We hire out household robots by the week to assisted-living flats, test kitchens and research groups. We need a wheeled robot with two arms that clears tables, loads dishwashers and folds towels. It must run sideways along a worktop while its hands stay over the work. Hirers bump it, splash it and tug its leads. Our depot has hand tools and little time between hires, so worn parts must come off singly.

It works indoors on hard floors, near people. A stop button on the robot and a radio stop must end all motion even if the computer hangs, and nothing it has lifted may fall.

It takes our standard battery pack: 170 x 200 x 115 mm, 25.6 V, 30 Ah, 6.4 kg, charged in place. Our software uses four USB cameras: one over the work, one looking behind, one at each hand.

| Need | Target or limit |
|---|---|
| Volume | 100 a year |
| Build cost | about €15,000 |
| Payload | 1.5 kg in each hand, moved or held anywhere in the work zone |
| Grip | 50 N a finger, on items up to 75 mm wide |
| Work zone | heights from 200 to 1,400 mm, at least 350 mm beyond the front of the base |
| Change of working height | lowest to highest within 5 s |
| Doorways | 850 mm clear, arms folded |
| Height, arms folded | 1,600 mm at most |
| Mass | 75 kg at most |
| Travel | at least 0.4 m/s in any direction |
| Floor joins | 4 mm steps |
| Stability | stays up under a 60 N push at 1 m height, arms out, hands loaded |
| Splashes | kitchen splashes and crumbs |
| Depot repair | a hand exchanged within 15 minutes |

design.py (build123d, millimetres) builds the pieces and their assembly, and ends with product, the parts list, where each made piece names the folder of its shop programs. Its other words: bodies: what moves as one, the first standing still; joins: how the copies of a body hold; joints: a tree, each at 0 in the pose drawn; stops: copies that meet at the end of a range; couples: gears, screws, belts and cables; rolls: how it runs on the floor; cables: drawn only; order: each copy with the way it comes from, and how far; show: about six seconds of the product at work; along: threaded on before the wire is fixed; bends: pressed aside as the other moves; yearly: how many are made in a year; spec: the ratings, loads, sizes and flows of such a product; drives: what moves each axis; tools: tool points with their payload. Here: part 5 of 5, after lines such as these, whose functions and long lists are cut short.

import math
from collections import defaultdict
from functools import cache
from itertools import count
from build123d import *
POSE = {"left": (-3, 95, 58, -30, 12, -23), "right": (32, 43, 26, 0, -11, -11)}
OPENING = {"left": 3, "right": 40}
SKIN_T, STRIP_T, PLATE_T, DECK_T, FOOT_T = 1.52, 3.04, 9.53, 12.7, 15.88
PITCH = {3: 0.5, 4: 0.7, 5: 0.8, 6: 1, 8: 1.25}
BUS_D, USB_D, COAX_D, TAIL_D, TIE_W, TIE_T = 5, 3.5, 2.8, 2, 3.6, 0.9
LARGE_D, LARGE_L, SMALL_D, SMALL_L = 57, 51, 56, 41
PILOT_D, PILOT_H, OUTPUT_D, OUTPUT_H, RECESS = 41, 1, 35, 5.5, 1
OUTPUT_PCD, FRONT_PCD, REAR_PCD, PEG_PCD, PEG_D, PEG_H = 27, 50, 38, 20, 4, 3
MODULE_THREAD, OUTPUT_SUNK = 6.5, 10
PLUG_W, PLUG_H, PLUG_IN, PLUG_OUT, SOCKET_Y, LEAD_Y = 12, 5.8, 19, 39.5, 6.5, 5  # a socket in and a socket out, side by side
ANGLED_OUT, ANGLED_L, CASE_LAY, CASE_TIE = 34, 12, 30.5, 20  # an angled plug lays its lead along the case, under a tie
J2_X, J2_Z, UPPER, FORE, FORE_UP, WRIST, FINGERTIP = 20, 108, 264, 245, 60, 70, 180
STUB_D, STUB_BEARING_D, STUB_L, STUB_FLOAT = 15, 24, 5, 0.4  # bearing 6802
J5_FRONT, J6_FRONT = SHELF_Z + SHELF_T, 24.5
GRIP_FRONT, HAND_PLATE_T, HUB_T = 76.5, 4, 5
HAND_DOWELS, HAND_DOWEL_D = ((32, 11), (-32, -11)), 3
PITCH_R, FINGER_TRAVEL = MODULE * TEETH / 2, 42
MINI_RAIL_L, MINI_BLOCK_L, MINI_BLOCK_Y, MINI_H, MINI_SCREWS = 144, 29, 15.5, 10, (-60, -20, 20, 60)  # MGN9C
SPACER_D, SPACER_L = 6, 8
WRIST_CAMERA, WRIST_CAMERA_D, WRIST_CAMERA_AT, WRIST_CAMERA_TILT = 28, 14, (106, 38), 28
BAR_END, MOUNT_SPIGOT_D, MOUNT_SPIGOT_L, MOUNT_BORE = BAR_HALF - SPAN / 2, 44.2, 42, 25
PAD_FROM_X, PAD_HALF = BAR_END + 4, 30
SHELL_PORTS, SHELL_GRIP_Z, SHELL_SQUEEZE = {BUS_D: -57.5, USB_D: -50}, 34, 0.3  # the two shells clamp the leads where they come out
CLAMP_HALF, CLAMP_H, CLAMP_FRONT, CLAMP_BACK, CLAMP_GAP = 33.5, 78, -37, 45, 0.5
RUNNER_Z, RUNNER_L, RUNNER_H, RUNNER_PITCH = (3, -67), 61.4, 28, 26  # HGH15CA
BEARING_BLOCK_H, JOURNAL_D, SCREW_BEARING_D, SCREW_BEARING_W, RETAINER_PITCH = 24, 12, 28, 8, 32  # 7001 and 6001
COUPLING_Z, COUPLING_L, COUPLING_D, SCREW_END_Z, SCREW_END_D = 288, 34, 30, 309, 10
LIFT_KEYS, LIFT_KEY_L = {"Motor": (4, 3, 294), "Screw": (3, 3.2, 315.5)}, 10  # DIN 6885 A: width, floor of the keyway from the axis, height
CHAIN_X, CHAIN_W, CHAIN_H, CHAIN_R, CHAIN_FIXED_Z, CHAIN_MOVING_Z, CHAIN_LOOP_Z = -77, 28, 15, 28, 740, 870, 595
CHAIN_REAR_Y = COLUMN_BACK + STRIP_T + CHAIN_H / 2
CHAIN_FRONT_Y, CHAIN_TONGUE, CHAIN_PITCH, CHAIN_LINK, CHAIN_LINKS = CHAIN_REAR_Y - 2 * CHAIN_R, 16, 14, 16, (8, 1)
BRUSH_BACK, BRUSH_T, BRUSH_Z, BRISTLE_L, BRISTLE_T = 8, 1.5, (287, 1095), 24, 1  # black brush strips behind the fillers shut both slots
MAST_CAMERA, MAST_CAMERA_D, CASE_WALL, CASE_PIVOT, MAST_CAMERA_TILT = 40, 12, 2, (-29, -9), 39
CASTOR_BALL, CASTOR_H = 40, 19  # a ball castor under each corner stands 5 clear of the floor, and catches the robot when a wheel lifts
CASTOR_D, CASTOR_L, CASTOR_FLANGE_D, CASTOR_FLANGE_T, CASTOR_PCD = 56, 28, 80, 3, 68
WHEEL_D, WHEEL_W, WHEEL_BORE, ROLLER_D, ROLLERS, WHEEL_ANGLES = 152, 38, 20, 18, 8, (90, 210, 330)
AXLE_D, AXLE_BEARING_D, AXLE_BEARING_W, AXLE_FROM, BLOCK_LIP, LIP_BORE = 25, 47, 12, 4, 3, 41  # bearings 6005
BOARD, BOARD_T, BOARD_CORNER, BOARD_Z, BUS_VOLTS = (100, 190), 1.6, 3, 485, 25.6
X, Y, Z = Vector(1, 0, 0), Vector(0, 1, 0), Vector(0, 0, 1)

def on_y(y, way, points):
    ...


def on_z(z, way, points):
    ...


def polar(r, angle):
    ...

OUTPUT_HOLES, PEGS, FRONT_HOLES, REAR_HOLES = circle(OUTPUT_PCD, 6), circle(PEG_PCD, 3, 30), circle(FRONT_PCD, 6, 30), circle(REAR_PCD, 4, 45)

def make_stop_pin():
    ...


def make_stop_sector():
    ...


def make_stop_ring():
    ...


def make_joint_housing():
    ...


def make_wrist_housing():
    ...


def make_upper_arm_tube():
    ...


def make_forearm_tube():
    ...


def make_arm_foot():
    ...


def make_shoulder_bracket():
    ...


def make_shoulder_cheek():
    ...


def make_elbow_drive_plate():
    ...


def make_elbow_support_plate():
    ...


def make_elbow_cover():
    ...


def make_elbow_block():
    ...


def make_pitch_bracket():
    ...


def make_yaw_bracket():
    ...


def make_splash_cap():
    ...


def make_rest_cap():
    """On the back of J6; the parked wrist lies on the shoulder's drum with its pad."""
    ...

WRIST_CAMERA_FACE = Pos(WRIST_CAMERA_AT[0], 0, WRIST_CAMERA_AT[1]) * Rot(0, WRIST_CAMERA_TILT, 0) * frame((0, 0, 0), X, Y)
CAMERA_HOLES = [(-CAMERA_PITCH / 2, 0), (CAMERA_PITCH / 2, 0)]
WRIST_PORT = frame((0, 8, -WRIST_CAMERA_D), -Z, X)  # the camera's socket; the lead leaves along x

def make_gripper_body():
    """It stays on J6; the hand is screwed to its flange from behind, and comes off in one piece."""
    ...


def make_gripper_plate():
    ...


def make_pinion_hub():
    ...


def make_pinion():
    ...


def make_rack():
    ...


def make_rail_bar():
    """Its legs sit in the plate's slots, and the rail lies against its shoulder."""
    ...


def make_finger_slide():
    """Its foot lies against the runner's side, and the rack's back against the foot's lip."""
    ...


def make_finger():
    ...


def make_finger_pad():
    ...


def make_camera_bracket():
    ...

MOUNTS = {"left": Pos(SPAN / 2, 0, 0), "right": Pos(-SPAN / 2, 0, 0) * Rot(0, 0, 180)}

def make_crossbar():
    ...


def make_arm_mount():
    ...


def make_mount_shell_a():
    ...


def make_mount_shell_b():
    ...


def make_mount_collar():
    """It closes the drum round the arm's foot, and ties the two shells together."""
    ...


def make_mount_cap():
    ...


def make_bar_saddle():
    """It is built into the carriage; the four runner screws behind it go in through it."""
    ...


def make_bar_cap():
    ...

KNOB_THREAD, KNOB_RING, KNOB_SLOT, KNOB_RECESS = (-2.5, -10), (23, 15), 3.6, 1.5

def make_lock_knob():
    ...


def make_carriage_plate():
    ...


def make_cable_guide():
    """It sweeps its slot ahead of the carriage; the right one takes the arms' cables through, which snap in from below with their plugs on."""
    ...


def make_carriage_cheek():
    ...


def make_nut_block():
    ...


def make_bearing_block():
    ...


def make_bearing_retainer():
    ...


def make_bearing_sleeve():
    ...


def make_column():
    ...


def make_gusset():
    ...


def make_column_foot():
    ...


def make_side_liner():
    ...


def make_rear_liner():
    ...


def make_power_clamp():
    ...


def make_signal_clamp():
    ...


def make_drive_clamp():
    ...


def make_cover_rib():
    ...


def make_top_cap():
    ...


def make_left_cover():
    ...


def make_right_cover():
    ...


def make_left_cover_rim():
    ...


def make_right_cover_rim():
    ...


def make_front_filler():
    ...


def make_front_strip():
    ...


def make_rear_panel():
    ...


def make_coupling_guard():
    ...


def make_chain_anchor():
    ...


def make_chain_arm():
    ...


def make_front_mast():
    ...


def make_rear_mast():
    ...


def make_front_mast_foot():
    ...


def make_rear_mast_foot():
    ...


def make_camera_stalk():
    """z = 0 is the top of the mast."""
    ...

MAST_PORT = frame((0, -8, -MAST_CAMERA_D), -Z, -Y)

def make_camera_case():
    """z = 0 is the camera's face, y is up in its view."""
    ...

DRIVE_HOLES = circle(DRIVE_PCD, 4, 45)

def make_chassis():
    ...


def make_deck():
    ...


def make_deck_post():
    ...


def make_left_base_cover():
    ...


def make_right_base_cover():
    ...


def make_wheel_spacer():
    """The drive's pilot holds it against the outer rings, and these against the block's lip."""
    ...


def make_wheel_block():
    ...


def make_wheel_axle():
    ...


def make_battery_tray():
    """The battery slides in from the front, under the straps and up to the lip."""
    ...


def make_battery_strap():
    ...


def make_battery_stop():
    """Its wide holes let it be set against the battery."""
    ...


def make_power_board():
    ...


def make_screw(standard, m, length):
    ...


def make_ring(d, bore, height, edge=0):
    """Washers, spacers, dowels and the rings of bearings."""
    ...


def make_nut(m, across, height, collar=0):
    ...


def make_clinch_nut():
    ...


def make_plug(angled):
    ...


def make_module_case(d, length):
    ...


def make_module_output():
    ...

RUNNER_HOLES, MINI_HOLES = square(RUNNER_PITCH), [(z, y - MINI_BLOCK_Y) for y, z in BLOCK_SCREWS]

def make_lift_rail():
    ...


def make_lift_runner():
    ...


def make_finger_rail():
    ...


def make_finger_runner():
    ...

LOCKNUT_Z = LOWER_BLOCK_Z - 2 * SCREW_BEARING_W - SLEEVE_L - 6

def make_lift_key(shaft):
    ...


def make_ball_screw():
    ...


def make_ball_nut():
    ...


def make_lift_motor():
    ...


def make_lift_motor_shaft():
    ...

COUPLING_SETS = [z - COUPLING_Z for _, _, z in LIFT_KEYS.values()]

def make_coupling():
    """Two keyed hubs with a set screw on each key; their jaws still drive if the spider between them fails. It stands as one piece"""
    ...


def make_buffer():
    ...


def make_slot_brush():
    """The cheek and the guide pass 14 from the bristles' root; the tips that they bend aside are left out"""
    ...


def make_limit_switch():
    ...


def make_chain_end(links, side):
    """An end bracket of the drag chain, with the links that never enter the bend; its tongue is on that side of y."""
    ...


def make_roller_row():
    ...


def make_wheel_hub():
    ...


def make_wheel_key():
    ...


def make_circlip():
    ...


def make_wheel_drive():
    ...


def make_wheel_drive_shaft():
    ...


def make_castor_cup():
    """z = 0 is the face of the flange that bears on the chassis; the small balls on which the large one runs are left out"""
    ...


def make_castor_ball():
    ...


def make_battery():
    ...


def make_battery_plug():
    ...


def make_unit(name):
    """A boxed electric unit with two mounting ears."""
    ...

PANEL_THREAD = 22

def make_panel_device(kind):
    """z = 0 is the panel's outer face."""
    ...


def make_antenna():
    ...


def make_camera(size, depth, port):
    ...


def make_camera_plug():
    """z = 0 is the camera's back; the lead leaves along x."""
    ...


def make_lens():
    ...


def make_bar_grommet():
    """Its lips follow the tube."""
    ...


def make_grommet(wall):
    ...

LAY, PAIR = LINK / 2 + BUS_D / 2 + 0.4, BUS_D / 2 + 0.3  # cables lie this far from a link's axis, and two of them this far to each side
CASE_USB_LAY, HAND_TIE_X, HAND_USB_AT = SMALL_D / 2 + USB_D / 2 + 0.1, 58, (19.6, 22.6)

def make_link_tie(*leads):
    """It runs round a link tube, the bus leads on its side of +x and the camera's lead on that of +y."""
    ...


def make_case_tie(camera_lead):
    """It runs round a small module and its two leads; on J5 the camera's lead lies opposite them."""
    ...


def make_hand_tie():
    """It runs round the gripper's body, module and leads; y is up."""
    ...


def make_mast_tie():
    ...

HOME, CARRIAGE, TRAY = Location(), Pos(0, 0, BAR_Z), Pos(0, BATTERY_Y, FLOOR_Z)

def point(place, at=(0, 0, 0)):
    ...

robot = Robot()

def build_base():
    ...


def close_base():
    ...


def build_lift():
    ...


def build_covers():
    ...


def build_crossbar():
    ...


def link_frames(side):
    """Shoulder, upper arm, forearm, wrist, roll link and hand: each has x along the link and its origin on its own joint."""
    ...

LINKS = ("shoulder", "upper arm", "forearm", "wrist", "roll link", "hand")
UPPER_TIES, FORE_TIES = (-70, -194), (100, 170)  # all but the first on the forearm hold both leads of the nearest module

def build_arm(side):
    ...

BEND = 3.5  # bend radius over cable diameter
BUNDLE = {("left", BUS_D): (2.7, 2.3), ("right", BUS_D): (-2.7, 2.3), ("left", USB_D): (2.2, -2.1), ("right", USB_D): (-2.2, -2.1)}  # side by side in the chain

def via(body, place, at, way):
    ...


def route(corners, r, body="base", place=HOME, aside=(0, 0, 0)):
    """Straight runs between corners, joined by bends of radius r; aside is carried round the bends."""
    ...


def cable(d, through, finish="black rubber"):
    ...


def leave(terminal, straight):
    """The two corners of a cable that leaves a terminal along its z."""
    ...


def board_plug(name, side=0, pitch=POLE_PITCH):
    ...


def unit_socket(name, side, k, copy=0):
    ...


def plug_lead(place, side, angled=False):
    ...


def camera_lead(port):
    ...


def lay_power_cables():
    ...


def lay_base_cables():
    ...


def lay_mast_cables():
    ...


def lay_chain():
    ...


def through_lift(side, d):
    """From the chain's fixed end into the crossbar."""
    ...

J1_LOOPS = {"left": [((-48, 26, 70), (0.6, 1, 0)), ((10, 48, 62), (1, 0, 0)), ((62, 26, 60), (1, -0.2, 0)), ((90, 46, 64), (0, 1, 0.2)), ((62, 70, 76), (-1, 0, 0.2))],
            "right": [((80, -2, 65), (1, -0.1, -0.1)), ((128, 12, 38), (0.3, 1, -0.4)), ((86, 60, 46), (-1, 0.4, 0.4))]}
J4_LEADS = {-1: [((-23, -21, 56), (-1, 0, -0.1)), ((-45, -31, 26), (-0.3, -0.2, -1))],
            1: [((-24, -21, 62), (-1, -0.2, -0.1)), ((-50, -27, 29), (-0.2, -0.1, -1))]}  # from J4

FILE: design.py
def lay_arm_cables(side):
    """Each loop is long enough for the whole range of its joint, and a tie or clamp holds it at both ends, so that no plug takes its pull."""
    mount, axis = CARRIAGE * MOUNTS[side], CARRIAGE * Pos(MOUNTS[side].position)
    S, U, F, W, R, H = ((f"{side} {link}", place) for link, place in zip(LINKS, link_frames(side)))
    M, left = ("carriage", mount), side == "left"

    def plug(n, lead, way):
        """Out of a plug (way 1) or into it, and through the tie that is nearest to it."""
        place, body, _ = robot.plugs[side][n - 1]
        spots = [via(body, plug_lead(place, lead, n > 4), (0, 0, 0), Z * way)]
        if n in (2, 3):
            spots += [via(*U, (UPPER_TIES[n - 2], -LAY, lead * PAIR * (1 if n == 2 else -1)), X * way * (-1 if n == 2 else 1))]
        elif n == 4:
            spots += [via(*F, Vector(FORE, 0, FORE_UP) + at, Vector(toward) * way) for at, toward in J4_LEADS[lead]] + [via(*F, (FORE_TIES[1], -LAY, FORE_UP + lead * PAIR), -X * way)]
        elif n > 4:
            spots += [via(body, place, (CASE_LAY, lead * LEAD_Y, CASE_TIE if n < 7 else HAND_TIE_X - GRIP_FRONT + SMALL_L), Z * way)]
        return spots[::way]

    def loop(d):
        """Through the shells' clamp, and round J1."""
        clamp = [via(*M, (SHELL_PORTS[d], 0, SHELL_GRIP_Z + up), Z) for up in (0, 10)]
        return clamp + [via("carriage", axis, Vector(at) + Z * (0 if d == BUS_D else 7), way) for at, way in J1_LOOPS[side]]

    top, upright = CHAIN_FIXED_Z + CHAIN_TONGUE + (24 if left else 31), 12 if left else -12
    feed = route([*leave(board_plug(f"{side.title()} arm"), 12), (upright, 180, 622), (upright, 180, top), (CHAIN_X + BUNDLE[side, BUS_D][0], CHAIN_REAR_Y + 2.3, top + 4),
                  (CHAIN_X + BUNDLE[side, BUS_D][0], CHAIN_REAR_Y + 2.3, CHAIN_FIXED_Z + CHAIN_TONGUE)], BEND * BUS_D)[:-1]
    cable(BUS_D, feed + through_lift(side, BUS_D) + [via(*M, (BAR_END - MOUNT_SPIGOT_L - 10, -2, 7), X), via(*M, (PAD_FROM_X - 4, -2, 8), X), *plug(1, 1, -1)])
    cable(BUS_D, [*plug(1, -1, 1), *loop(BUS_D), via(*S, *(((-65, -8, 83), -Y) if left else ((-48, 22, 62), (-0.1, -1, 0.1)))),
                  via(*U, (-58, -32, -43), -X), via(*U, (-92, -27, -22), (0, 0.2, 1)), *plug(2, -1, -1)])
    cable(BUS_D, plug(2, 1, 1) + plug(3, -1, -1))
    cable(BUS_D, [*plug(3, 1, 1), via(*U, (-174, -41, 2), (0, -1, 0.4)), via(*U, (-225, -56, 16), (-1, 0.2, 0)), via(*F, (-18, -50, 24), (-0.2, 0, 1)),
                  via(*F, (20, -46, 68), (1, 0.2, 0)), via(*F, (FORE_TIES[0], -LAY, FORE_UP), X), *plug(4, -1, -1)])
    cable(BUS_D, [*plug(4, 1, 1), via(*F, (151, -41, 66), (0, -1, 0.2)), via(*F, (203, -69, 74), (1, 0, 0.1)), via(*W, (0, -58, -6), (1, 0, -0.4)),
                  via(*W, (56, -56, 14), (0.5, 0.4, 1)), via(*W, (65, -37, 44), (0, 0.6, 1)), *plug(5, 1, -1)])
    cable(BUS_D, [*plug(5, -1, 1), via(*W, (73, -38, 44), (0, -0.9, -1)), via(*W, (66, -72, 30), (0.3, -1, -0.4)), via(*R, (38, -74, 10), (0.4, 1, -0.9)),
                  via(*R, (21, -37, 5), (-1, 0.8, 0)), *plug(6, -1, -1)])
    cable(BUS_D, [*plug(6, 1, 1), via(*R, (21, -37, -6), (1, -0.8, -0.2)), via(*R, (44, -62, -8), (1, -0.6, 0.4)), via(*R, (50, -74, 35), (-0.2, 0.5, 1)),
                  via(*H, (58, -25, 65), (1, 0.4, -0.4)), via(*H, (73, -15, 49), (0.4, 0.6, -1)), *plug(7, 1, -1)])

    hub = route([*leave(unit_socket("USB hub", 1, 0 if left else 1), 30 if left else 36), (CHAIN_X + 9 + BUNDLE[side, USB_D][0], 156, 880),
                 (CHAIN_X + BUNDLE[side, USB_D][0], CHAIN_REAR_Y - 2.1, 800), (CHAIN_X + BUNDLE[side, USB_D][0], CHAIN_REAR_Y - 2.1, 780)], BEND * USB_D)[:-1]
    cable(USB_D, hub + through_lift(side, USB_D) + [
        via(*M, (BAR_END - MOUNT_SPIGOT_L - 10, -7, 2), X), via(*M, (-66, -10, 3), X), via(*M, (-52, -10, 13), (0.2, 0.2, 1)), *loop(USB_D),
        via(*S, *(((-38, 36, 113), (0.7, -0.3, 1)) if left else ((-22, 58, 112), (0, -1, 0.8)))), via(*U, (-42, 20, -32), (-1, -1, 0)), *[via(*U, (x, 0, -LAY), -X) for x in UPPER_TIES],
        via(*U, (-232, 34, -34), (-1, 1, 0.1)), via(*F, (-16, 46, 20), Z), via(*F, (4, 44, 82), (1, -0.3, 0.6)), *[via(*F, (x, 0, FORE_UP + LAY), X) for x in FORE_TIES],
        via(*F, (203, 24, 88), (1, 1, -0.3)), via(*W, (-13, 42, -14), (0.4, 0, -1)), via(*W, (32, 46, -40), X), via(*W, (68, 44, 10), (0.1, -0.1, 1)),
        via(*W, (70, 35, 46), (0, -0.4, 1)), via(*W, (WRIST, CASE_USB_LAY, J5_FRONT + SMALL_L - CASE_TIE), Z), via(*W, (68, 62, 92), (0, 1, 0)), via(*R, (-6, 96, 58), -Z),
        via(*R, (12, 66, 21), (0.8, -1, 0)), via(*H, (HAND_TIE_X, *HAND_USB_AT), X), via(*H, (71, 27, 33), (0.1, 0.5, 1)), via(*H, (82, 30, 52), (1, -0.3, 0.4)),
        via(H[0], camera_lead(H[1] * WRIST_CAMERA_FACE * WRIST_PORT), (0, 0, 0), -Z)])


def lay_cables():
    lay_power_cables()
    lay_base_cables()
    lay_mast_cables()
    for side in POSE:
        lay_arm_cables(side)
    lay_chain()


# ---------------------------------------------------------------- product

AL, AL_HARD, AL_SHEET, AL_PROFILE = "aluminium 6061-T6", "aluminium 7075-T6", "aluminium 5052-H32", "aluminium 6063-T6"
BLACK, BRIGHT, NYLON = "#1b1b1d anodised", "aluminium", "#202022 plastic"
MADE = {
    (AL, BLACK): ("Joint housing", "Wrist housing", "Elbow block", "Gripper body", "Rail bar", "Finger slide", "Crossbar", "Arm mount", "Bar saddle",
                  "Bar cap", "Carriage plate", "Front mast", "Rear mast", "Front mast foot", "Bearing block", "Cover rib"),
    (AL, BRIGHT): ("Carriage cheek", "Nut block", "Column foot", "Gusset", "Rear mast foot", "Chassis", "Deck", "Deck post", "Wheel block", "Wheel spacer", "Gripper plate"),
    (AL_HARD, BRIGHT): ("Pinion hub",),
    (AL_HARD, BLACK): ("Arm foot", "Shoulder bracket", "Shoulder cheek", "Elbow drive plate", "Elbow support plate", "Pitch bracket", "Yaw bracket"),
    (AL_PROFILE, BLACK): ("Upper arm tube", "Forearm tube", "Column"),
    (AL_SHEET, BRIGHT): ("Left cover", "Right cover", "Rear panel", "Chain anchor", "Chain arm", "Bearing retainer", "Coupling guard"),
    (AL_SHEET, BLACK): ("Front filler", "Top cap"),
    ("steel DC01", "#1b1b1d paint"): ("Front strip",),
    ("galvanised steel DX51D", "zinc steel"): ("Battery tray", "Battery strap", "Battery stop"),
    ("steel C45", "blackened steel"): ("Wheel axle", "Pinion", "Rack", "Bearing sleeve", "Stop pin", "Stop sector", "Stop ring"),
    ("stainless steel 303", "stainless steel"): ("Lock knob",),
    ("PA12", NYLON): ("Elbow cover", "Splash cap", "Rest cap", "Finger", "Mount shell A", "Mount shell B", "Mount cap", "Mount collar", "Camera stalk", "Camera case", "Cable guide",
                      "Side liner", "Rear liner", "Power clamp", "Signal clamp", "Drive clamp", "Left cover rim", "Right cover rim"),
    ("PA12", "#a9abae plastic"): ("Camera bracket",),
    ("rubber NBR", "black rubber"): ("Finger pad",),
    ("ABS", "#c9cacc plastic"): ("Left base cover", "Right base cover"),
    ("FR4", "green"): ("Power board",),
}


def threads(seats, m, depth):
    return [{"male": False, "d": m, "pitch": PITCH[m], "from": point(seat), "to": point(seat, (0, 0, -depth))} for seat in seats]


def thread(male, d, pitch, z0, z1):
    return [{"male": male, "d": d, "pitch": pitch, "from": [0, 0, z0], "to": [0, 0, z1]}]


def bought(name, material, finish, grams=None, **more):
    return {"bought": name, "material": material, "finish": finish, **({"grams": grams} if grams else {}), **more}


def module_parts(size, name, length, grams):
    case = threads(on_z(0, 1, FRONT_HOLES) + on_z(-length, -1, REAR_HOLES), 3, MODULE_THREAD)
    return {f"{size} module": bought(name, "aluminium", BLACK, grams - 45, threads=case),
            f"{size} module output": bought(name, "steel", "blackened steel", 45, threads=threads(on_z(OUTPUT_H, 1, OUTPUT_HOLES), 3, MODULE_THREAD))}


def bearing_parts(name, kind):
    return {f"{name} {ring} ring": {"bought": kind, "material": "steel", "finish": "steel"} for ring in ("inner", "outer")}


def camera_parts(name, kind, finish, grams, depth):
    return {name: bought(kind, "ABS", finish, grams, threads=threads(on_z(-depth, -1, CAMERA_HOLES), 3, 4)), f"{name} lens": bought(kind, "glass", "black plastic", 2)}


WHEEL_DRIVE = "brushless planetary wheel actuator 24 V 24:1, 10 N m, with encoder and CAN driver, keyed 14 mm shaft"
LIFT_MOTOR = "servo motor 24 V 200 W 3000 rpm, 60 mm frame, with encoder and power-off brake"
OMNI_WHEEL, BALL_SCREW = "double omni wheel 152 mm, keyed bore 20", "ball screw 16 x 10 with flanged nut DIN 69051 and machined ends"
LIFT_GUIDE, FINGER_GUIDE = "linear guide HGR15 x 688 with two HGH15CA blocks", "miniature linear guide MGN9 x 144 with two MGN9C blocks"
DRAG_CHAIN = "drag chain 11 x 23 inside, R28, 510 long, with end brackets"
BALL_CASTOR = f"flanged ball castor, {CASTOR_BALL} mm acetal ball, body {CASTOR_D}, {CASTOR_H} high under its flange, 500 N"
PANEL_BODY = thread(True, PANEL_THREAD, 1, 0, -12)
BOUGHT = {
    **module_parts("Large", "joint actuator 57 x 56.5: brushless 24 V, planetary 36:1, 12 N m, two encoders, CAN driver", LARGE_L, 370),
    **module_parts("Small", "joint actuator 56 x 46.5: brushless 24 V, planetary 10:1, 3 N m, two encoders, CAN driver", SMALL_L, 300),
    **bearing_parts("Cheek bearing", "BEARING 6802"), **bearing_parts("Axle bearing", "BEARING 6005"), **bearing_parts("Top bearing", "BEARING 6001"),
    **bearing_parts("Thrust bearing", "angular contact ball bearing 7001, 12 x 28 x 8"),
    **camera_parts("Mast camera", "USB colour camera 44 x 44, 5 V 1.5 W, two brass inserts M3", "white plastic", 36, MAST_CAMERA_D),
    **camera_parts("Wrist camera", "USB colour camera 28 x 28, 5 V 1 W, two brass inserts M3", "#77797c plastic", 18, WRIST_CAMERA_D),
    "Module plug": bought("keyed plug XT30 (2+2), 15 A, 30 A peak, and CAN", "PA6", "black plastic", 2),
    "Angled plug": bought("keyed angled plug XT30 (2+2), 15 A, 30 A peak, and CAN", "PA6", "black plastic", 2),
    "Camera plug": bought("angled USB-C plug", "PVC", "black plastic", 3),
    "Battery plug": bought("keyed plug XT90, 60 A, 90 A peak", "PA6", "#d8b418 plastic", 12),
    "Wheel drive": bought(WHEEL_DRIVE, "aluminium", BLACK, 760, threads=threads(on_z(0, 1, DRIVE_HOLES), 4, 7)),
    "Wheel drive shaft": bought(WHEEL_DRIVE, "steel", "steel", 115),
    "Wheel hub": bought(OMNI_WHEEL, "aluminium", BRIGHT, 620),
    "Roller row": bought(OMNI_WHEEL, "polyurethane", "black plastic", 130),
    "Castor cup": bought(BALL_CASTOR, "steel", "zinc steel", 245),
    "Castor ball": bought(BALL_CASTOR, "POM", "white plastic", 47),
    "Wheel key": bought("parallel key DIN 6885 A 6 x 6 x 25", "steel", "steel"),
    "Wheel washer": bought("large washer ISO 7093 M8", "steel", "zinc steel"),
    "Circlip": bought("circlip DIN 471 25 x 1.2", "spring steel", "blackened steel", flexible=True),
    "Lift motor": bought(LIFT_MOTOR, "aluminium", BLACK, 1400), "Lift motor shaft": bought(LIFT_MOTOR, "steel", "steel", 50),
    "Coupling": bought("fail-safe jaw coupling 30 x 34, keyed bores 11 and 10, 7.5 N m", "aluminium", BRIGHT, 46,
                       threads=threads(on_y(-COUPLING_D / 2, -1, [(0, z) for z in COUPLING_SETS]), 4, 7.5)),
    **{f"{shaft} key": bought(f"parallel key DIN 6885 A {width} x {width} x {LIFT_KEY_L}", "steel", "steel") for shaft, (width, _, _) in LIFT_KEYS.items()},
    "Ball screw": bought(BALL_SCREW, "steel", "steel", 1080, threads=thread(True, JOURNAL_D, 1, LOCKNUT_Z - 3, LOCKNUT_Z + 8)),
    "Ball nut": bought(BALL_SCREW, "steel", "steel", 240),
    "Locknut": {"bought": "ISO4035 M12x1"},
    "Lift rail": bought(LIFT_GUIDE, "steel", "steel", 1000),
    "Lift runner": bought(LIFT_GUIDE, "steel", "steel", 180, threads=threads(on_y(RUNNER_H, 1, RUNNER_HOLES), 4, 5)),
    "Finger rail": bought(FINGER_GUIDE, "stainless steel", "stainless steel", 55),
    "Finger runner": bought(FINGER_GUIDE, "stainless steel", "stainless steel", 16, threads=threads(on_y(MINI_H, 1, MINI_HOLES), 3, 3.2)),
    "Buffer": bought("self-adhesive bumper pad 50 x 13 x 3, polyurethane rubber", "rubber", "black rubber"),
    "Slot brush": bought(f"self-adhesive strip brush, back {BRUSH_BACK} wide, nylon bristles 0.1 x {BRISTLE_L}", "PA6", "black plastic", 26, flexible=True),
    "Limit switch": bought("inductive proximity sensor 24 V, flat, 4 mm", "ABS", "#d8a018 plastic", 25),
    "Drag chain fixed end": bought(DRAG_CHAIN, "PA6", "black plastic"), "Drag chain moving end": bought(DRAG_CHAIN, "PA6", "black plastic"),
    "Battery": bought("LiFePO4 battery 25.6 V 30 Ah, 60 A, with protection board, thermistor, handle and sunk XT90 socket", "ABS", "#26384f plastic", 6400),
    "Computer": bought("fanless computer 24 V 65 W, with Wi-Fi", "aluminium", "dark grey paint", 1100),
    "Lift driver": bought("servo driver 24 V 15 A, CAN, with current limit and brake output", "aluminium", BLACK, 220),
    "Contactor": bought("DC changeover contactor 100 A, a make and a break pole on one plunger, mirror contact, coil 9 to 36 V 2 W with suppressor", "PA6", "black plastic", 250),
    "Main fuse": bought("MIDI fuse 60 A 32 V in its holder", "PA6", "black plastic", 45),
    "Charge diode": bought("ideal diode module 60 V 15 A with a 15 A fuse", "PA6", "black plastic", 45),
    "CAN adapter": bought("USB to CAN adapter, four channels and a status input, 5 V 1 W", "aluminium", "dark grey paint", 90),
    "Safety relay": bought("two-channel safety relay 8 to 32 V with radio stop receiver, feedback loop, monitored reset and instant outputs", "ABS", "#d8b418 plastic", 160),
    "USB hub": bought("self-powered USB 3 hub, four ports of 5 V 0.9 A, supply 9 to 36 V", "aluminium", "dark grey paint", 80),
    "Stop button": bought("emergency stop button 22 mm, two break contacts, 24 V 3 A", "PA6", "#c0281e plastic", 45, threads=PANEL_BODY),
    "Reset button": bought("push button 22 mm, one make contact, 24 V 3 A", "PA6", "#1f4f9f plastic", 25, threads=PANEL_BODY),
    "Isolator": bought("battery isolator switch 22 mm, 48 V 100 A", "PA6", "#c0281e plastic", 70, threads=PANEL_BODY),
    "Charge socket": bought("keyed charging socket 22 mm, two poles and a switch contact that the plug opens, 30 V 10 A", "PA6", "black plastic", 20, threads=PANEL_BODY),
    "Panel nut": bought("panel nut M22 x 1", "brass", "nickel", threads=thread(False, PANEL_THREAD, 1, 0, 4)),
    "Antenna": bought("rod antenna with SMA bulkhead, 1/4-36", "ABS", "black plastic", 12, threads=thread(True, 6.35, 0.706, 0, -9)),
    "Antenna nut": bought("SMA nut 1/4-36", "brass", "brass", threads=thread(False, 6.35, 0.706, 0, 2)),
    "Spacer": bought("spacer 6 x 8 for M3", "brass", "nickel"),
    "Top grommet": bought("grommet for a 20 mm hole, 3 mm sheet", "rubber", "black rubber"),
    "Bar grommet": bought("grommet for a 20 mm hole", "rubber", "black rubber"),
    **{name: bought("cable tie 3.6 x 250", "PA6", "black plastic", flexible=True) for name in ("Link tie", "Plug tie", "Yaw tie", "Roll tie", "Hand tie")},
    "Mast tie": bought("cable tie 3.6 x 100", "PA6", "black plastic", flexible=True),
    "Dowel": {"bought": "ISO2338 4x12"}, "Foot dowel": {"bought": "ISO2338 4x12"}, "Hand dowel": {"bought": "ISO2338 3x10"},
    "Pivot nut": {"bought": "ISO10511 M4"}, "Stalk nut": {"bought": "ISO10511 M3"}, "Clinch nut": {"bought": "CLINCH M4"},
    "Pinion washer": {"bought": "ISO7089 M4"}, "Tapping screw": {"bought": "TAPPING 2.9x13", "finish": "blackened steel"},
}

WORK = [(1.4, 250, -290, (10, 65, 50, 0, 0, 0, 40), (10, 55, 45, 0, 0, 0, 40)),
        (0.9, 250, -290, (15, 120, 105, -55, 0, 30, 40), (-15, 115, 95, -50, 0, -30, 40)),
        (0.4, 250, -290, (15, 120, 105, -55, 0, 30, 3), (-15, 115, 95, -50, 0, -30, 3)),
        (1.2, 100, 0, (-28, 77, 57, 1, -20, -57, 3), (18, 70, 62, -25, 25, 20, 3)),
        (0.5, 100, 0, (-28, 77, 57, 1, -20, -57, 3), (24, 88, 78, -15, -10, -20, 3)),
        (0.5, 100, 0, (-28, 77, 57, 1, -20, -57, 3), (18, 70, 62, -25, 25, 20, 3)),
        (1.2, 0, 0, (*POSE["left"], OPENING["left"]), (*POSE["right"], OPENING["right"]))]


def scene(seconds, way, lift, *arms):
    turn = math.degrees(2 * way / WHEEL_D)
    move = {"roll": way, "lift": lift, **{f"wheel {k}": round(turn * polar(1, WHEEL_ANGLES[k - 1])[1], 1) for k in (2, 3)}}
    for side, (*angles, opening) in zip(POSE, arms):
        move |= {f"{side} J{n}": q - drawn for n, (q, drawn) in enumerate(zip(angles, POSE[side]), 1)}
        move[f"{side} grip"] = round(math.degrees((opening - OPENING[side]) / PITCH_R), 1)
    return {"move": move, "seconds": seconds}


build_base()
build_lift()
build_covers()
build_crossbar()
for arm_side in POSE:
    build_arm(arm_side)
close_base()
lay_cables()

if __name__ == "__main__":
    assembly = Compound(children=[
        *[place * make_chassis() for place in robot.places["Chassis"]],  # Chassis
        *[place * make_castor_cup() for place in robot.places["Castor cup"]],  # Castor cup
        *[place * make_castor_ball() for place in robot.places["Castor ball"]],  # Castor ball
        *[place * make_battery_tray() for place in robot.places["Battery tray"]],  # Battery tray
        *[place * make_wheel_block() for place in robot.places["Wheel block"]],  # Wheel block
        *[place * make_wheel_spacer() for place in robot.places["Wheel spacer"]],  # Wheel spacer
        *[place * make_ring(32, AXLE_D, AXLE_BEARING_W) for place in robot.places["Axle bearing inner ring"]],  # Axle bearing inner ring
        *[place * make_ring(AXLE_BEARING_D, 32.1, AXLE_BEARING_W, 0.3) for place in robot.places["Axle bearing outer ring"]],  # Axle bearing outer ring
        *[place * make_wheel_axle() for place in robot.places["Wheel axle"]],  # Wheel axle
        *[place * make_circlip() for place in robot.places["Circlip"]],  # Circlip
        *[place * make_wheel_drive() for place in robot.places["Wheel drive"]],  # Wheel drive
        *[place * make_wheel_drive_shaft() for place in robot.places["Wheel drive shaft"]],  # Wheel drive shaft
        *[place * make_wheel_key() for place in robot.places["Wheel key"]],  # Wheel key
        *[place * make_roller_row() for place in robot.places["Roller row"]],  # Roller row
        *[place * make_wheel_hub() for place in robot.places["Wheel hub"]],  # Wheel hub
        *[place * make_ring(24, 8.4, 2) for place in robot.places["Wheel washer"]],  # Wheel washer
        *[place * make_plug(False) for place in robot.places["Module plug"]],  # Module plug
        *[place * make_plug(True) for place in robot.places["Angled plug"]],  # Angled plug
        *[place * make_battery_strap() for place in robot.places["Battery strap"]],  # Battery strap
        *[place * make_unit("Lift driver") for place in robot.places["Lift driver"]],  # Lift driver
        *[place * make_unit("Contactor") for place in robot.places["Contactor"]],  # Contactor
        *[place * make_unit("Main fuse") for place in robot.places["Main fuse"]],  # Main fuse
        *[place * make_unit("Charge diode") for place in robot.places["Charge diode"]],  # Charge diode
        *[place * make_deck_post() for place in robot.places["Deck post"]],  # Deck post
        *[place * make_deck() for place in robot.places["Deck"]],  # Deck
        *[place * make_unit("Computer") for place in robot.places["Computer"]],  # Computer
        *[place * make_ball_screw() for place in robot.places["Ball screw"]],  # Ball screw
        *[place * make_ball_nut() for place in robot.places["Ball nut"]],  # Ball nut
        *[place * make_nut_block() for place in robot.places["Nut block"]],  # Nut block
        *[place * make_bearing_retainer() for place in robot.places["Bearing retainer"]],  # Bearing retainer
        *[place * make_ring(17.1, JOURNAL_D, SCREW_BEARING_W) for place in robot.places["Thrust bearing inner ring"]],  # Thrust bearing inner ring
        *[place * make_ring(SCREW_BEARING_D, 17.2, SCREW_BEARING_W, 0.3) for place in robot.places["Thrust bearing outer ring"]],  # Thrust bearing outer ring
        *[place * make_bearing_block() for place in robot.places["Bearing block"]],  # Bearing block
        *[place * make_bearing_sleeve() for place in robot.places["Bearing sleeve"]],  # Bearing sleeve
        *[place * make_nut(JOURNAL_D, 18, 6) for place in robot.places["Locknut"]],  # Locknut
        *[place * make_lift_key("Screw") for place in robot.places["Screw key"]],  # Screw key
        *[place * make_ring(17.1, JOURNAL_D, SCREW_BEARING_W) for place in robot.places["Top bearing inner ring"]],  # Top bearing inner ring
        *[place * make_ring(SCREW_BEARING_D, 17.2, SCREW_BEARING_W, 0.3) for place in robot.places["Top bearing outer ring"]],  # Top bearing outer ring
        *[place * make_carriage_plate() for place in robot.places["Carriage plate"]],  # Carriage plate
        *[place * make_carriage_cheek() for place in robot.places["Carriage cheek"]],  # Carriage cheek
        *[place * make_column_foot() for place in robot.places["Column foot"]],  # Column foot
        *[place * make_column() for place in robot.places["Column"]],  # Column
        *[place * make_ring(PEG_D, 0, 12, 0.4) for place in robot.places["Dowel"]],  # Dowel
        *[place * make_gusset() for place in robot.places["Gusset"]],  # Gusset
        *[place * make_lift_motor() for place in robot.places["Lift motor"]],  # Lift motor
        *[place * make_lift_motor_shaft() for place in robot.places["Lift motor shaft"]],  # Lift motor shaft
        *[place * make_lift_key("Motor") for place in robot.places["Motor key"]],  # Motor key
        *[place * make_coupling() for place in robot.places["Coupling"]],  # Coupling
        *[place * make_lift_rail() for place in robot.places["Lift rail"]],  # Lift rail
        *[place * make_lift_runner() for place in robot.places["Lift runner"]],  # Lift runner
        *[place * make_coupling_guard() for place in robot.places["Coupling guard"]],  # Coupling guard
        *[place * make_buffer() for place in robot.places["Buffer"]],  # Buffer
        *[place * make_cable_guide() for place in robot.places["Cable guide"]],  # Cable guide
        *[place * make_chain_arm() for place in robot.places["Chain arm"]],  # Chain arm
        *[place * make_limit_switch() for place in robot.places["Limit switch"]],  # Limit switch
        *[place * make_cover_rib() for place in robot.places["Cover rib"]],  # Cover rib
        *[place * make_chain_anchor() for place in robot.places["Chain anchor"]],  # Chain anchor
        *[place * make_chain_end(CHAIN_LINKS[0], -1) for place in robot.places["Drag chain fixed end"]],  # Drag chain fixed end
        *[place * make_chain_end(CHAIN_LINKS[1], 1) for place in robot.places["Drag chain moving end"]],  # Drag chain moving end
        *[place * make_ring(SPACER_D, 3.2, SPACER_L) for place in robot.places["Spacer"]],  # Spacer
        *[place * make_power_board() for place in robot.places["Power board"]],  # Power board
        *[place * make_unit("CAN adapter") for place in robot.places["CAN adapter"]],  # CAN adapter
        *[place * make_unit("Safety relay") for place in robot.places["Safety relay"]],  # Safety relay
        *[place * make_unit("USB hub") for place in robot.places["USB hub"]],  # USB hub
        *[place * make_side_liner() for place in robot.places["Side liner"]],  # Side liner
        *[place * make_rear_liner() for place in robot.places["Rear liner"]],  # Rear liner
        *[place * make_power_clamp() for place in robot.places["Power clamp"]],  # Power clamp
        *[place * make_signal_clamp() for place in robot.places["Signal clamp"]],  # Signal clamp
        *[place * make_drive_clamp() for place in robot.places["Drive clamp"]],  # Drive clamp
        *[place * make_front_strip() for place in robot.places["Front strip"]],  # Front strip
        *[place * make_top_cap() for place in robot.places["Top cap"]],  # Top cap
        *[place * make_clinch_nut() for place in robot.places["Clinch nut"]],  # Clinch nut
        *[place * make_grommet(STRIP_T) for place in robot.places["Top grommet"]],  # Top grommet
        *[place * make_rear_mast_foot() for place in robot.places["Rear mast foot"]],  # Rear mast foot
        *[place * make_front_mast_foot() for place in robot.places["Front mast foot"]],  # Front mast foot
        *[place * make_front_filler() for place in robot.places["Front filler"]],  # Front filler
        *[place * make_slot_brush() for place in robot.places["Slot brush"]],  # Slot brush
        *[place * make_left_cover() for place in robot.places["Left cover"]],  # Left cover
        *[place * make_antenna() for place in robot.places["Antenna"]],  # Antenna
        *[place * make_nut(6.35, 8, 2) for place in robot.places["Antenna nut"]],  # Antenna nut
        *[place * make_right_cover() for place in robot.places["Right cover"]],  # Right cover
        *[place * make_left_cover_rim() for place in robot.places["Left cover rim"]],  # Left cover rim
        *[place * make_right_cover_rim() for place in robot.places["Right cover rim"]],  # Right cover rim
        *[place * make_rear_panel() for place in robot.places["Rear panel"]],  # Rear panel
        *[place * make_panel_device("stop") for place in robot.places["Stop button"]],  # Stop button
        *[place * make_panel_device("reset") for place in robot.places["Reset button"]],  # Reset button
        *[place * make_nut(PANEL_THREAD, 26, 4) for place in robot.places["Panel nut"]],  # Panel nut
        *[place * make_panel_device("isolator") for place in robot.places["Isolator"]],  # Isolator
        *[place * make_panel_device("socket") for place in robot.places["Charge socket"]],  # Charge socket
        *[place * make_front_mast() for place in robot.places["Front mast"]],  # Front mast
        *[place * make_camera_stalk() for place in robot.places["Camera stalk"]],  # Camera stalk
        *[place * make_nut(3, 5.5, 2.4, 1.6) for place in robot.places["Stalk nut"]],  # Stalk nut
        *[place * make_camera_case() for place in robot.places["Camera case"]],  # Camera case
        *[place * make_camera(MAST_CAMERA, MAST_CAMERA_D, MAST_PORT) for place in robot.places["Mast camera"]],  # Mast camera
        *[place * make_lens() for place in robot.places["Mast camera lens"]],  # Mast camera lens
        *[place * make_nut(4, 7, 3.2, 1.8) for place in robot.places["Pivot nut"]],  # Pivot nut
        *[place * make_camera_plug() for place in robot.places["Camera plug"]],  # Camera plug
        *[place * make_mast_tie() for place in robot.places["Mast tie"]],  # Mast tie
        *[place * make_rear_mast() for place in robot.places["Rear mast"]],  # Rear mast
        *[place * make_bar_saddle() for place in robot.places["Bar saddle"]],  # Bar saddle
        *[place * make_crossbar() for place in robot.places["Crossbar"]],  # Crossbar
        *[place * make_bar_grommet() for place in robot.places["Bar grommet"]],  # Bar grommet
        *[place * make_arm_mount() for place in robot.places["Arm mount"]],  # Arm mount
        *[place * make_ring(PEG_D, 0, 12, 0.4) for place in robot.places["Foot dowel"]],  # Foot dowel
        *[place * make_bar_cap() for place in robot.places["Bar cap"]],  # Bar cap
        *[place * make_lock_knob() for place in robot.places["Lock knob"]],  # Lock knob
        *[place * make_arm_foot() for place in robot.places["Arm foot"]],  # Arm foot
        *[place * make_module_case(LARGE_D, LARGE_L) for place in robot.places["Large module"]],  # Large module
        *[place * make_module_output() for place in robot.places["Large module output"]],  # Large module output
        *[place * make_stop_ring() for place in robot.places["Stop ring"]],  # Stop ring
        *[place * make_shoulder_bracket() for place in robot.places["Shoulder bracket"]],  # Shoulder bracket
        *[place * make_stop_pin() for place in robot.places["Stop pin"]],  # Stop pin
        *[place * make_upper_arm_tube() for place in robot.places["Upper arm tube"]],  # Upper arm tube
        *[place * make_joint_housing() for place in robot.places["Joint housing"]],  # Joint housing
        *[place * make_stop_sector() for place in robot.places["Stop sector"]],  # Stop sector
        *[place * make_ring(17.9, STUB_D, STUB_L) for place in robot.places["Cheek bearing inner ring"]],  # Cheek bearing inner ring
        *[place * make_ring(STUB_BEARING_D, 18, STUB_L, 0.3) for place in robot.places["Cheek bearing outer ring"]],  # Cheek bearing outer ring
        *[place * make_shoulder_cheek() for place in robot.places["Shoulder cheek"]],  # Shoulder cheek
        *[place * make_forearm_tube() for place in robot.places["Forearm tube"]],  # Forearm tube
        *[place * make_elbow_block() for place in robot.places["Elbow block"]],  # Elbow block
        *[place * make_wrist_housing() for place in robot.places["Wrist housing"]],  # Wrist housing
        *[place * make_module_case(SMALL_D, SMALL_L) for place in robot.places["Small module"]],  # Small module
        *[place * make_module_output() for place in robot.places["Small module output"]],  # Small module output
        *[place * make_elbow_drive_plate() for place in robot.places["Elbow drive plate"]],  # Elbow drive plate
        *[place * make_elbow_support_plate() for place in robot.places["Elbow support plate"]],  # Elbow support plate
        *[place * make_elbow_cover() for place in robot.places["Elbow cover"]],  # Elbow cover
        *[place * make_pitch_bracket() for place in robot.places["Pitch bracket"]],  # Pitch bracket
        *[place * make_splash_cap() for place in robot.places["Splash cap"]],  # Splash cap
        *[place * make_yaw_bracket() for place in robot.places["Yaw bracket"]],  # Yaw bracket
        *[place * make_rest_cap() for place in robot.places["Rest cap"]],  # Rest cap
        *[place * make_gripper_body() for place in robot.places["Gripper body"]],  # Gripper body
        *[place * make_ring(HAND_DOWEL_D, 0, 10, 0.3) for place in robot.places["Hand dowel"]],  # Hand dowel
        *[place * make_gripper_plate() for place in robot.places["Gripper plate"]],  # Gripper plate
        *[place * make_pinion_hub() for place in robot.places["Pinion hub"]],  # Pinion hub
        *[place * make_pinion() for place in robot.places["Pinion"]],  # Pinion
        *[place * make_ring(9, 4.3, 0.8) for place in robot.places["Pinion washer"]],  # Pinion washer
        *[place * make_rail_bar() for place in robot.places["Rail bar"]],  # Rail bar
        *[place * make_finger_rail() for place in robot.places["Finger rail"]],  # Finger rail
        *[place * make_finger_runner() for place in robot.places["Finger runner"]],  # Finger runner
        *[place * make_finger_slide() for place in robot.places["Finger slide"]],  # Finger slide
        *[place * make_rack() for place in robot.places["Rack"]],  # Rack
        *[place * make_finger() for place in robot.places["Finger"]],  # Finger
        *[place * make_finger_pad() for place in robot.places["Finger pad"]],  # Finger pad
        *[place * make_camera_bracket() for place in robot.places["Camera bracket"]],  # Camera bracket
        *[place * make_camera(WRIST_CAMERA, WRIST_CAMERA_D, WRIST_PORT) for place in robot.places["Wrist camera"]],  # Wrist camera
        *[place * make_lens() for place in robot.places["Wrist camera lens"]],  # Wrist camera lens
        *[place * make_link_tie(0) for place in robot.places["Link tie"]],  # Link tie

        *[place * make_link_tie(-PAIR, PAIR) for place in robot.places["Plug tie"]],  # Plug tie
        *[place * make_case_tie(True) for place in robot.places["Yaw tie"]],  # Yaw tie
        *[place * make_case_tie(False) for place in robot.places["Roll tie"]],  # Roll tie
        *[place * make_hand_tie() for place in robot.places["Hand tie"]],  # Hand tie
        *[place * make_mount_shell_b() for place in robot.places["Mount shell B"]],  # Mount shell B
        *[place * make_mount_cap() for place in robot.places["Mount cap"]],  # Mount cap
        *[place * make_mount_shell_a() for place in robot.places["Mount shell A"]],  # Mount shell A
        *[place * make_mount_collar() for place in robot.places["Mount collar"]],  # Mount collar
        *[place * make_screw("TAPPING", 2.9, 13) for place in robot.places["Tapping screw"]],  # Tapping screw
        *[place * make_battery() for place in robot.places["Battery"]],  # Battery
        *[place * make_battery_plug() for place in robot.places["Battery plug"]],  # Battery plug
        *[place * make_battery_stop() for place in robot.places["Battery stop"]],  # Battery stop
        *[place * make_left_base_cover() for place in robot.places["Left base cover"]],  # Left base cover
        *[place * make_right_base_cover() for place in robot.places["Right base cover"]],  # Right base cover
        *[place * make_screw("ISO7380", 3, 5) for place in robot.places["Button screw M3x5"]],  # Button screw M3x5
        *[place * make_screw("ISO7380", 3, 6) for place in robot.places["Button screw M3x6"]],  # Button screw M3x6
        *[place * make_screw("ISO7380", 3, 8) for place in robot.places["Button screw M3x8"]],  # Button screw M3x8
        *[place * make_screw("ISO7380", 3, 12) for place in robot.places["Button screw M3x12"]],  # Button screw M3x12
        *[place * make_screw("ISO7380", 3, 16) for place in robot.places["Button screw M3x16"]],  # Button screw M3x16
        *[place * make_screw("ISO7380", 3, 20) for place in robot.places["Button screw M3x20"]],  # Button screw M3x20
        *[place * make_screw("ISO7380", 3, 25) for place in robot.places["Button screw M3x25"]],  # Button screw M3x25
        *[place * make_screw("ISO7380", 4, 8) for place in robot.places["Button screw M4x8"]],  # Button screw M4x8
        *[place * make_screw("ISO7380", 4, 10) for place in robot.places["Button screw M4x10"]],  # Button screw M4x10
        *[place * make_screw("ISO7380", 4, 10) for place in robot.places["Button screw M4x10 bright"]],  # Button screw M4x10 bright
        *[place * make_screw("ISO7380", 4, 12) for place in robot.places["Button screw M4x12"]],  # Button screw M4x12
        *[place * make_screw("ISO7380", 4, 12) for place in robot.places["Button screw M4x12 bright"]],  # Button screw M4x12 bright
        *[place * make_screw("ISO7380", 4, 16) for place in robot.places["Button screw M4x16 bright"]],  # Button screw M4x16 bright
        *[place * make_screw("ISO7380", 4, 20) for place in robot.places["Button screw M4x20"]],  # Button screw M4x20
        *[place * make_screw("ISO7380", 5, 10) for place in robot.places["Button screw M5x10"]],  # Button screw M5x10
        *[place * make_screw("ISO7380", 5, 12) for place in robot.places["Button screw M5x12"]],  # Button screw M5x12
        *[place * make_screw("ISO7380", 6, 20) for place in robot.places["Button screw M6x20"]],  # Button screw M6x20
        *[place * make_screw("ISO7380", 6, 20) for place in robot.places["Button screw M6x20 bright"]],  # Button screw M6x20 bright
        *[place * make_screw("ISO7380", 8, 16) for place in robot.places["Button screw M8x16"]],  # Button screw M8x16
        *[place * make_screw("ISO7380", 8, 25) for place in robot.places["Button screw M8x25"]],  # Button screw M8x25
        *[place * make_screw("ISO4762", 3, 6) for place in robot.places["Cap screw M3x6"]],  # Cap screw M3x6
        *[place * make_screw("ISO4762", 3, 8) for place in robot.places["Cap screw M3x8"]],  # Cap screw M3x8
        *[place * make_screw("ISO4762", 3, 10) for place in robot.places["Cap screw M3x10"]],  # Cap screw M3x10
        *[place * make_screw("ISO4762", 4, 12) for place in robot.places["Cap screw M4x12"]],  # Cap screw M4x12
        *[place * make_screw("ISO4762", 4, 16) for place in robot.places["Cap screw M4x16"]],  # Cap screw M4x16
        *[place * make_screw("ISO4762", 5, 16) for place in robot.places["Cap screw M5x16"]],  # Cap screw M5x16
        *[place * make_screw("ISO4762", 5, 20) for place in robot.places["Cap screw M5x20"]],  # Cap screw M5x20
        *[place * make_screw("ISO4762", 5, 40) for place in robot.places["Cap screw M5x40 bright"]],  # Cap screw M5x40 bright
        *[place * make_screw("ISO4762", 8, 25) for place in robot.places["Cap screw M8x25"]],  # Cap screw M8x25
        *[place * make_screw("ISO4762", 8, 30) for place in robot.places["Cap screw M8x30"]],  # Cap screw M8x30
        *[place * make_screw("ISO10642", 3, 8) for place in robot.places["Countersunk screw M3x8"]],  # Countersunk screw M3x8
        *[place * make_screw("ISO10642", 3, 10) for place in robot.places["Countersunk screw M3x10"]],  # Countersunk screw M3x10
        *[place * make_screw("ISO10642", 3, 12) for place in robot.places["Countersunk screw M3x12"]],  # Countersunk screw M3x12
        *[place * make_screw("ISO10642", 3, 25) for place in robot.places["Countersunk screw M3x25"]],  # Countersunk screw M3x25
        *[place * make_screw("ISO10642", 8, 25) for place in robot.places["Countersunk screw M8x25"]],  # Countersunk screw M8x25
        *[place * make_screw("ISO4026", 4, 5) for place in robot.places["Set screw M4x5"]],  # Set screw M4x5
        *[place * make_screw("ISO4026", 4, 6) for place in robot.places["Set screw M4x6"]],  # Set screw M4x6
    ])

pieces = {name: {"folder": name.lower().replace(" ", "_"), "material": material, "finish": finish} for (material, finish), names in MADE.items() for name in names}
pieces["Lock knob"]["threads"] = thread(True, 8, PITCH[8], *KNOB_THREAD)
pieces["Bar cap"]["threads"] = threads(on_y(CLAMP_FRONT, -1, [(0, 0)]), 8, 11.5)
pieces |= BOUGHT | {name: {"bought": f"{standard} M{m}x{length}", "finish": finish} for name, (standard, m, length, finish) in robot.screw_kinds.items()}

product = {
    "name": "Dual-arm mobile home manipulator",
    "yearly": 100,
    "pieces": pieces,
    "bodies": robot.bodies,
    # Screws that go into metal, and the ball screw's locknut, are set with threadlocker; only their threads are listed
    "joins": robot.joins,
    # Ranges are each joint's own; within them an arm can reach itself, the masts and the other arm, and only its commands keep it clear
    "joints": robot.joints,
    "couples": robot.couples,
    "stops": robot.stops,
    "bends": robot.bends,
    "drives": robot.drives,
    "tools": robot.tools,
    # Rails, with the power board's plugs J1 to J17, of which only the outlets and their CAN headers are alike, all:
    #   BAT      battery 25.6 V 30 Ah > main fuse 60 A > isolator > J1 (XT90 male), on 6 mm2 silicone wire; 29 A at work, 58 A at the drivers' limits
    #   CHARGE   socket > diode and fuse > battery side of the isolator, 29.2 V 10 A: it charges with the robot switched off, and the socket's pins are dead
    #   MID      BAT through contactor A (J2, XT90 female), back to the board at J17 (XT60 male); through 2 A, the force-guided relay K1 and R8 it charges VM
    #   VM       MID through contactor B (J2), 25.6 V 55 A; feeds every motor, with a chopper that burns braking energy from 31 V, 240 W in pulses. The board closes B
    #            only when VM has reached 75%, and no sooner than 0.15 s after A; K1 drops after 0.7 s in any case
    #   DAMP     VM through the break poles of B and A to J17 and R9, 0.47 ohms: the motors brake the arms and the base, and the battery is cut off before this shuts
    #   CONTROL  BAT through 3 A, 25.6 V 0.4 A; the safety relay (J5), K1, and both coils with their mirror contacts (J4); all are rated 18 to 32 V
    #   COMPUTER BAT through 5 A, 25.6 V 2.7 A (J10); its USB port feeds the CAN adapter, 5 V 0.2 A
    #   HUB      BAT through 2 A, 25.6 V 0.3 A (J12); the hub's own converter gives each camera 5 V 0.9 A
    # Drives and sensors:
    #   arms and grippers  motor, two encoders and driver in each module; one power and CAN lead an arm, from J6 or J7 (XT60, VM, 15 A fuse) and the header beside it,
    #                      through the drag chain, the crossbar and on from module to module; the drivers share a supply limit of 15 A an arm, which gives peak torque at
    #                      reduced speed; the modules have no brakes
    #   lift               motor and brake by one lead, encoder by another, from the lift driver, which J8 feeds (XT60, VM, 15 A fuse, limit 10 A); the brake shuts without
    #                      power, and the driver stops at 100 N of unexpected load
    #   limit switches     one lead each to the lift driver
    #   wheels             motor, encoder and driver in each drive; one power and CAN lead from J9 (XT60, VM, 15 A fuse, limit 15 A), and on from drive to drive; 1 m/s2 at most
    #   CAN                four buses from the adapter to J11 and on to J13 to J16, with 120 ohms there and in the last driver of each; the adapter by USB to the computer
    #   cameras            one USB lead each to the hub, and from there to the computer; the antenna's coax to the computer
    #   stop button        two channels to the safety relay, which drops both contactors and K1 at once, by wire alone: all 18 drives are cut within 50 ms, the lift's
    #                      brake shuts, and no move is commanded; the adapter's input only reports the stop. The reset button starts the drives only if both mirror
    #                      contacts and the break contact of K1 are shut
    #   charging socket    its switch opens the safety relay's circuit (J3), so no drive runs while the lead is in
    "cables": robot.cables,
    "order": robot.order,
    "rolls": {"along": [1, 0, 0], "wheels": [["wheel 1", "Roller row-1", "Roller row-2"]]},
    "show": [scene(*row) for row in WORK],
    "spec": {"grams": 57000, "volts": BUS_VOLTS,
             "work": [{"drive": f"{side} grip", "by": "motor", "out": f"{side} finger 1", "travel": FINGER_TRAVEL, "newtons": 50, "rated": 3000} for side in POSE]},
}
